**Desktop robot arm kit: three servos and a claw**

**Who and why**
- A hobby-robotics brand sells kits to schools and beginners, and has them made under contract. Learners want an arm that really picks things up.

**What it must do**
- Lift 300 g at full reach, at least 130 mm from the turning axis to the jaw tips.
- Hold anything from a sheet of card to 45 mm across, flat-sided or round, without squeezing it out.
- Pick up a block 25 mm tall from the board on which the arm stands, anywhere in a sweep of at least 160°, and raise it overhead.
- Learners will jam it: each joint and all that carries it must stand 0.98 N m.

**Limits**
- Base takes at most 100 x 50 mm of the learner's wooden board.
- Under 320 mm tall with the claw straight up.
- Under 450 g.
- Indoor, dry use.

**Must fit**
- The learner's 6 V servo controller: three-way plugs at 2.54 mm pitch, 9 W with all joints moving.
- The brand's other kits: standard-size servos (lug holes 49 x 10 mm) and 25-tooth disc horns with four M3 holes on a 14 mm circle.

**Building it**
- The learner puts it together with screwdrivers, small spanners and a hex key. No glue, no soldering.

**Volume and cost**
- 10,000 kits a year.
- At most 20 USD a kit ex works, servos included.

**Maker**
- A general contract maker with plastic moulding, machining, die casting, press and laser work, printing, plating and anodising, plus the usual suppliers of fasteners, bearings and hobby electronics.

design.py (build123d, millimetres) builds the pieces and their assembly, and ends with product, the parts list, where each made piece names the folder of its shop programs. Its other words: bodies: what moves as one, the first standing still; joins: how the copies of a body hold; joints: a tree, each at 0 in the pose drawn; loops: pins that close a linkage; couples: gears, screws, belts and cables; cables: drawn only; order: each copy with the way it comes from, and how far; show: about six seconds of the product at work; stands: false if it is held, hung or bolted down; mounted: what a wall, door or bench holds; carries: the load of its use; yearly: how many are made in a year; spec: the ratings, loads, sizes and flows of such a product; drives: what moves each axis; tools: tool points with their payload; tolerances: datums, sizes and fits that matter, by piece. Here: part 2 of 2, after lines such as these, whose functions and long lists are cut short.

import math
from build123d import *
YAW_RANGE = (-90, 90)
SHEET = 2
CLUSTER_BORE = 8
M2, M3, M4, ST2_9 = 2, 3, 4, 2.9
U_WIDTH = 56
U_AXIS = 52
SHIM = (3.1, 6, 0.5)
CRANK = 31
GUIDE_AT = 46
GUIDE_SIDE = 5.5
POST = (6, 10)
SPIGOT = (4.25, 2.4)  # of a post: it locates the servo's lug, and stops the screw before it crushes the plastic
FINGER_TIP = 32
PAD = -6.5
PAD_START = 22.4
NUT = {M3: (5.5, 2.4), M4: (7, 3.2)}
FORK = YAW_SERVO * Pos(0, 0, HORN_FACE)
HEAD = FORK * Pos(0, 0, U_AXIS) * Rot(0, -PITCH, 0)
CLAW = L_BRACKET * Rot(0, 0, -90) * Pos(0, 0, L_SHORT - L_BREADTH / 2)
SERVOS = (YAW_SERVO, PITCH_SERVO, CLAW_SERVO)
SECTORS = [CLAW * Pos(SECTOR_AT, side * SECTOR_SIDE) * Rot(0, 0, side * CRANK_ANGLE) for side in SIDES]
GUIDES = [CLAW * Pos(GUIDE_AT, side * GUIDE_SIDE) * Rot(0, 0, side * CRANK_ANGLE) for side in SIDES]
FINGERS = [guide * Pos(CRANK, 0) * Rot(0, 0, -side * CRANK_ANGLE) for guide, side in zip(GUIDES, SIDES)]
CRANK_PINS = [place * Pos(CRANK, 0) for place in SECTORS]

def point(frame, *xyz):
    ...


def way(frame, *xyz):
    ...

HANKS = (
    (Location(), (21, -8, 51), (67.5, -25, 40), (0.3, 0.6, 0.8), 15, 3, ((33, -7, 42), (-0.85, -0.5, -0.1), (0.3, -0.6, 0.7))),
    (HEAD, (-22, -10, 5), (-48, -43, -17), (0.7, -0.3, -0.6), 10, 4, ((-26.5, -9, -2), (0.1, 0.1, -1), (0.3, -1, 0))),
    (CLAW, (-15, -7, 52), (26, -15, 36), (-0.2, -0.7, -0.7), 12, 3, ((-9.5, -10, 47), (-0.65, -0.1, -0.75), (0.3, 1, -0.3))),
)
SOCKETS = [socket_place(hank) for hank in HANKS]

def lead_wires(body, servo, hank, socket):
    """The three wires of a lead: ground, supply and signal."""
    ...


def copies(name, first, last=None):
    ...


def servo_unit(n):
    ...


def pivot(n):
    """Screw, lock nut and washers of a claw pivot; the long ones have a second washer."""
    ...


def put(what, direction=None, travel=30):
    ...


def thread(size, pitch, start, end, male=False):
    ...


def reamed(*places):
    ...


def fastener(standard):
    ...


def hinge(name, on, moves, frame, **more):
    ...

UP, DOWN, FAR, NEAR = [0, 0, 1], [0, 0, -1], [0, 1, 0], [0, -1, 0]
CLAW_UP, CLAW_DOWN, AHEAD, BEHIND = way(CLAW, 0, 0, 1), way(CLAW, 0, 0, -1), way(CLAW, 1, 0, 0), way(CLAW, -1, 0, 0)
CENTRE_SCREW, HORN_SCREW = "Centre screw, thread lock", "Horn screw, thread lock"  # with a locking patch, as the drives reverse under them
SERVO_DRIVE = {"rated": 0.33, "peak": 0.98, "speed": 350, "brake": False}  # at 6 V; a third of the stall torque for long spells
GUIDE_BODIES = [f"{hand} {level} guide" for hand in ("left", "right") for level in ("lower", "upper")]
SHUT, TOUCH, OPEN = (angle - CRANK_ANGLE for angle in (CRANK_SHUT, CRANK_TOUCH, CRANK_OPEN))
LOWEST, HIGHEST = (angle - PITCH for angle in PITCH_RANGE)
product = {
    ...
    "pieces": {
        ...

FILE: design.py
        # So that no aluminium runs on aluminium
        "Pivot washer": {"bought": "nylon washer M4, DIN 433, 4.3 x 8 x 0.5", "material": "PA6", "finish": "white plastic", "grams": 0.02},
        "Idler spacer": {"bought": "aluminium round spacer M3 x 3, plain, outside 6", "material": "aluminium", "finish": "aluminium", "grams": 0.16},
        "Guide spacer": {"bought": "aluminium round spacer M4 x 3, plain, outside 7", "material": "aluminium", "finish": "aluminium", "grams": 0.2},
        "Axle clinch nut": fastener("CLINCH M3"),
        "Axle stud": fastener("ISO4026 M3x12"),
        "Axle nut": fastener("ISO4032 M3"),
        "Bracket screw": fastener("ISO7045 M3x8"),  # M3 x 7 is no stock length
        "Flange screw": fastener("ISO7045 M3x8"),
        "Bracket nut": fastener("ISO4032 M3"),
        "Lug screw": fastener("ISO7045 M4x8"),  # one in every lug hole
        "Lug nut": fastener("ISO4032 M4"),
        # No spanner reaches behind the L bracket, so these two are square in place of hexagon, and the servo's case stops them turning
        "Square nut": {"bought": "square nut M4, 7 x 7 x 3.2", "material": "steel", "finish": "nickel", "grams": 0.95,
                       "threads": [thread(M4, 0.7, [0, 0, 0], [0, 0, NUT[M4][1]])]},
        CENTRE_SCREW: fastener("ISO7045 M3x6"),
        HORN_SCREW: fastener("ISO7045 M3x6"),
        "Plastic horn screw": fastener("TAPPING 2.9x6.5"),  # loaded across its shank, 35 N each at stall
        "Post screw": fastener("ISO7045 M3x8"),
        "Claw servo screw": fastener("ISO7045 M3x6"),
        "Claw screw": fastener("ISO7045 M3x10"),
        "Claw nut": fastener("ISO4032 M3"),
        "Pivot lock nut": fastener("ISO10511 M3"),
    },
    # The long pivot screws, their spacers and all pivot washers are free to turn against both links of their joint; each is listed with one
    "bodies": {
        "base": ["Base channel-1"],
        "fork": ["Long U bracket-1", "Metal horn-1", "Plastic horn-1", "Bearing outer ring-1", *copies("Servo output", 1, 2), *copies(CENTRE_SCREW, 1, 2), *copies(HORN_SCREW, 1, 4), *copies("Plastic horn screw", 1, 4)],
        "head": ["Servo bracket-1", "L bracket-1", "Claw plate-1", "Axle clinch nut-1", "Axle stud-1", "Axle shim-1", "Bearing inner ring-1", "Axle spring washer-1", "Axle nut-1", *pivot(1), *pivot(4), *pivot(5),
                 *copies("Servo case", 2, 3), *copies("Servo case screw", 5, 12), *copies("Servo socket", 2, 3), *copies("Socket contact", 4, 9), *copies("Claw foot", 1, 2), *copies("Servo post", 1, 4),
                 "Idler spacer-1", *copies("Guide spacer", 1, 2), *copies("Bracket screw", 4, 7), *copies("Flange screw", 1, 2), *copies("Bracket nut", 4, 9), *copies("Lug screw", 5, 8), *copies("Lug nut", 5, 6), *copies("Square nut", 1, 2),
                 *copies("Post screw", 1, 4), *copies("Claw servo screw", 1, 4), *copies("Claw screw", 1, 2), *copies("Claw nut", 1, 2)],
        "driven sector": ["Driven sector-1", "Metal horn-2", "Servo output-3", *copies(CENTRE_SCREW, 3), *copies(HORN_SCREW, 5, 6)],
        "idler sector": ["Idler sector-1"],
        "left finger": [*copies("Finger plate", 1, 2), "Claw screw-3", "Claw nut-3", *pivot(2), *pivot(6)],
        "right finger": [*copies("Finger plate", 3, 4), "Claw screw-4", "Claw nut-4", *pivot(3), *pivot(7)],
        **{name: copies("Guide link", n + 1) for n, name in enumerate(GUIDE_BODIES)},
    },
    "joins": [["Axle clinch nut-1", "Servo bracket-1", "press"]],
    # The ranges are the controller's: the frame has no stops, and each servo has its own just past 180 degrees.
    # Over the channel's near corner, at yaw -55 to -15, the controller keeps the claw 3 degrees short of its lowest.
    "joints": [
        {"name": "yaw", "type": "hinge", "on": "base", "moves": "fork", "at": point(FORK), "axis": UP, "range": YAW_RANGE},
        {"name": "pitch", "type": "hinge", "on": "fork", "moves": "head", "at": point(HEAD), "axis": NEAR, "range": [LOWEST, HIGHEST]},
        hinge("claw", "head", "driven sector", SECTORS[0], range=[SHUT, OPEN]),
        hinge("idler", "head", "idler sector", SECTORS[1]),
        hinge("left finger", "driven sector", "left finger", CRANK_PINS[0]),
        hinge("right finger", "idler sector", "right finger", CRANK_PINS[1]),
        *[hinge(name, "head", name, GUIDES[n // 2]) for n, name in enumerate(GUIDE_BODIES)],
    ],
    "loops": [{"between": [name, f"{name.split()[0]} finger"], "at": point(FINGERS[n // 2]), "axis": CLAW_UP} for n, name in enumerate(GUIDE_BODIES)],
    "couples": [{"follows": "idler", "drive": "claw", "ratio": -1, "between": ["Idler sector-1", "Driven sector-1"]}],
    "drives": [{"joint": joint, "by": servo_unit(n + 1)[:2], **SERVO_DRIVE} for n, joint in enumerate(("yaw", "pitch", "claw"))],
    # The jaws press with 16 to 38 N at stall. With the arm level, 300 g takes 0.53 N m at the pitch servo: for short spells only, 160 g for long ones.
    "tools": [{"on": "Finger plate-2", "at": point(FINGERS[0], (PAD_START + FINGER_TIP) / 2, PAD, 0), "payload_kg": 0.3}],
    # Supply: one rail of 4.8 to 6 V from the user's servo controller, which is no part of the kit; 0.5 A a servo running, 2.5 A stalled, 7.5 A in all.
    # Yaw, pitch and claw each have their driver board and potentiometer inside the servo, and one lead to a three-way socket:
    # brown ground, red supply, orange pulse (0.5 to 2.5 ms at 50 Hz for the whole 180 degrees).
    # There is no brake, fuse, switch or stop button: the user's supply limits the current, and cutting the rail stops the arm.
    "cables": [wire for parts in zip(("base", "head", "head"), SERVOS, HANKS, SOCKETS) for wire in lead_wires(*parts)],
    # Each servo is driven to its middle before its horn goes on, with the joint at the middle of its range.
    "order": [
        put("Base channel-1"),
        put("Yaw bracket-1", UP),
        put(copies("Bracket screw", 1, 3), UP, 45),
        {"put": copies("Bracket nut", 1, 3), "path": [[0, 0, -6], [0, 40, 0]]},
        put(servo_unit(1), FAR),
        put(copies("Lug screw", 1, 4), UP),
        {"put": copies("Lug nut", 1, 4), "path": [[0, 0, -6], [0, 40, 0]]},
        put("Metal horn-1", UP),
        put(copies(CENTRE_SCREW, 1), UP),
        put("Long U bracket-1", UP),
        put(copies(HORN_SCREW, 1, 4), UP, 75),
        # The wrist is bolted up while the plate is bare: all four screws go in slack, then the flange screws and last the plate's are tightened.
        {"group": "wrist", "steps": [
            put("Claw plate-1"),
            put("Claw foot-1", CLAW_UP),
            put("Claw foot-2", CLAW_DOWN),
            put(copies("Claw screw", 1, 2), CLAW_DOWN),
            put(copies("Claw nut", 1, 2), CLAW_UP),
            put("L bracket-1", BEHIND),
            put(copies("Flange screw", 1, 2), AHEAD, 60),
            put(copies("Bracket nut", 8, 9), BEHIND, 45),
            put(copies("Servo post", 1, 4), CLAW_UP),
            put(copies("Post screw", 1, 4), CLAW_DOWN),  # the two at the end of the plate's arm are tightened once the servo sits on the spigots
        ]},
        {"group": "drive sector", "steps": [put("Driven sector-1"), put("Metal horn-2", CLAW_UP), put(copies(HORN_SCREW, 5, 6), CLAW_DOWN)]},
        # The seven pivot screws stand on their heads on the bits of a nest, and every layer of the claw is dropped over them from above.
        {"group": "head", "steps": [
            put(copies("Short pivot screw", 1, 3) + copies("Long pivot screw", 1, 4)),
            put(["Guide link-1", "Guide link-3"], CLAW_UP),
            put("Idler sector-1", CLAW_UP),
            put("@drive sector", CLAW_UP),
            put(copies("Pivot washer", 1, 7), CLAW_UP),
            put(["Idler spacer-1", *copies("Guide spacer", 1, 2)], CLAW_UP),
            put(["Finger plate-1", "Finger plate-3"], CLAW_UP),
            put(["Finger plate-2", "Finger plate-4"], CLAW_UP),
            put("@wrist", CLAW_UP, 40),
            put(copies("Pivot washer", 8, 11), CLAW_UP),
            put(["Guide link-2", "Guide link-4"], CLAW_UP),
            put(copies("Pivot lock nut", 1, 7), CLAW_UP),
            put(copies("Claw screw", 3, 4), CLAW_DOWN),
            put(copies("Claw nut", 3, 4), CLAW_UP),
            {"group": "cradle", "steps": [put("Servo bracket-1"), put("Axle clinch nut-1", FAR, 45)]},
            {"put": ["@cradle"], "path": [way(CLAW, 0, 0, 1), way(CLAW, -40, 0, 0)]},
            put(copies("Bracket screw", 4, 7), CLAW_UP, 40),
            put(copies("Bracket nut", 4, 7), CLAW_DOWN),
            put(servo_unit(2), CLAW_UP, 50),
            put("Square nut-1", CLAW_UP),
            put("Lug screw-5", FAR),
            put("Square nut-2", CLAW_UP),
            put(copies("Lug screw", 6, 8), FAR),
            {"put": copies("Lug nut", 5, 6), "path": [[0, -6, 0], way(CLAW, -40, 0, 0)]},
            put("Plastic horn-1", FAR),
            put(servo_unit(3), CLAW_UP),
            put(copies("Claw servo screw", 1, 4), CLAW_UP, 40),
            put(copies(CENTRE_SCREW, 3), CLAW_DOWN),
        ]},
        {"put": ["@head"], "path": [[0, -SHIM[2], 0], [0, 0, 60]]},  # with 0.5 to spare at each leg of the U
        put("Axle stud-1", NEAR),
        put(copies("Plastic horn screw", 1, 4), FAR),
        put(copies(CENTRE_SCREW, 2), FAR),
        put("Axle shim-1", NEAR),
        put(["Bearing inner ring-1", "Bearing outer ring-1"], NEAR),
        put("Axle spring washer-1", NEAR),
        put("Axle nut-1", NEAR),  # while a key holds the stud
    ],
    "show": [
        {"move": {"claw": OPEN, "yaw": -85}, "seconds": 0.8},
        {"move": {"pitch": LOWEST}, "seconds": 0.9},
        {"move": {"claw": TOUCH}, "seconds": 0.6},
        {"move": {"pitch": 8}, "seconds": 0.9},
        {"move": {"yaw": 65}, "seconds": 1.1},
        {"move": {"pitch": LOWEST}, "seconds": 0.9},
        {"move": {"claw": OPEN}, "seconds": 0.5},
        {"move": {"claw": 0, "pitch": 0, "yaw": 0}, "seconds": 1},
    ],
    "stands": False,
    "mounted": ["Base channel-1"],  # bolted to the user's board through its lower flange, with the nuts inside the channel; loose, it tips
    "carries": [{"on": ["Finger plate-2", "Finger plate-4"], "newtons": 3}],
    "tolerances": {
        "Long U bracket": {"general": "ISO 2768-mK", "features": [{"at": [0, SHEET / 2 - U_WIDTH / 2, U_AXIS], "d": CLUSTER_BORE, "size": "H7"}]},
        "Servo post": {"general": "ISO 2768-mK", "datums": [[POST[0] / 3, 0, 0]], "features": [{"at": [(POST[0] + SPIGOT[0]) / 4, 0, POST[1]], "place": 0.05}]},
        "Claw plate": reamed((GUIDE_AT, GUIDE_SIDE), (GUIDE_AT, -GUIDE_SIDE)),
        "Driven sector": reamed((CRANK, 0)),
        "Idler sector": reamed((0, 0), (CRANK, 0)),
        "Guide link": reamed((0, 0), (CRANK, 0)),
        "Finger plate": reamed((0, 0)),
    },
    "spec": {
        "grams": 425,  # an estimate, summed from servos, sheet pieces, screws and nuts
        "volts": 6,
        "watts": 9,  # all three running; 45 with all three stalled
        "loads": [{"joint": joint, "newton_metres": SERVO_DRIVE["peak"]} for joint in ("yaw", "pitch", "claw")],
    },
}
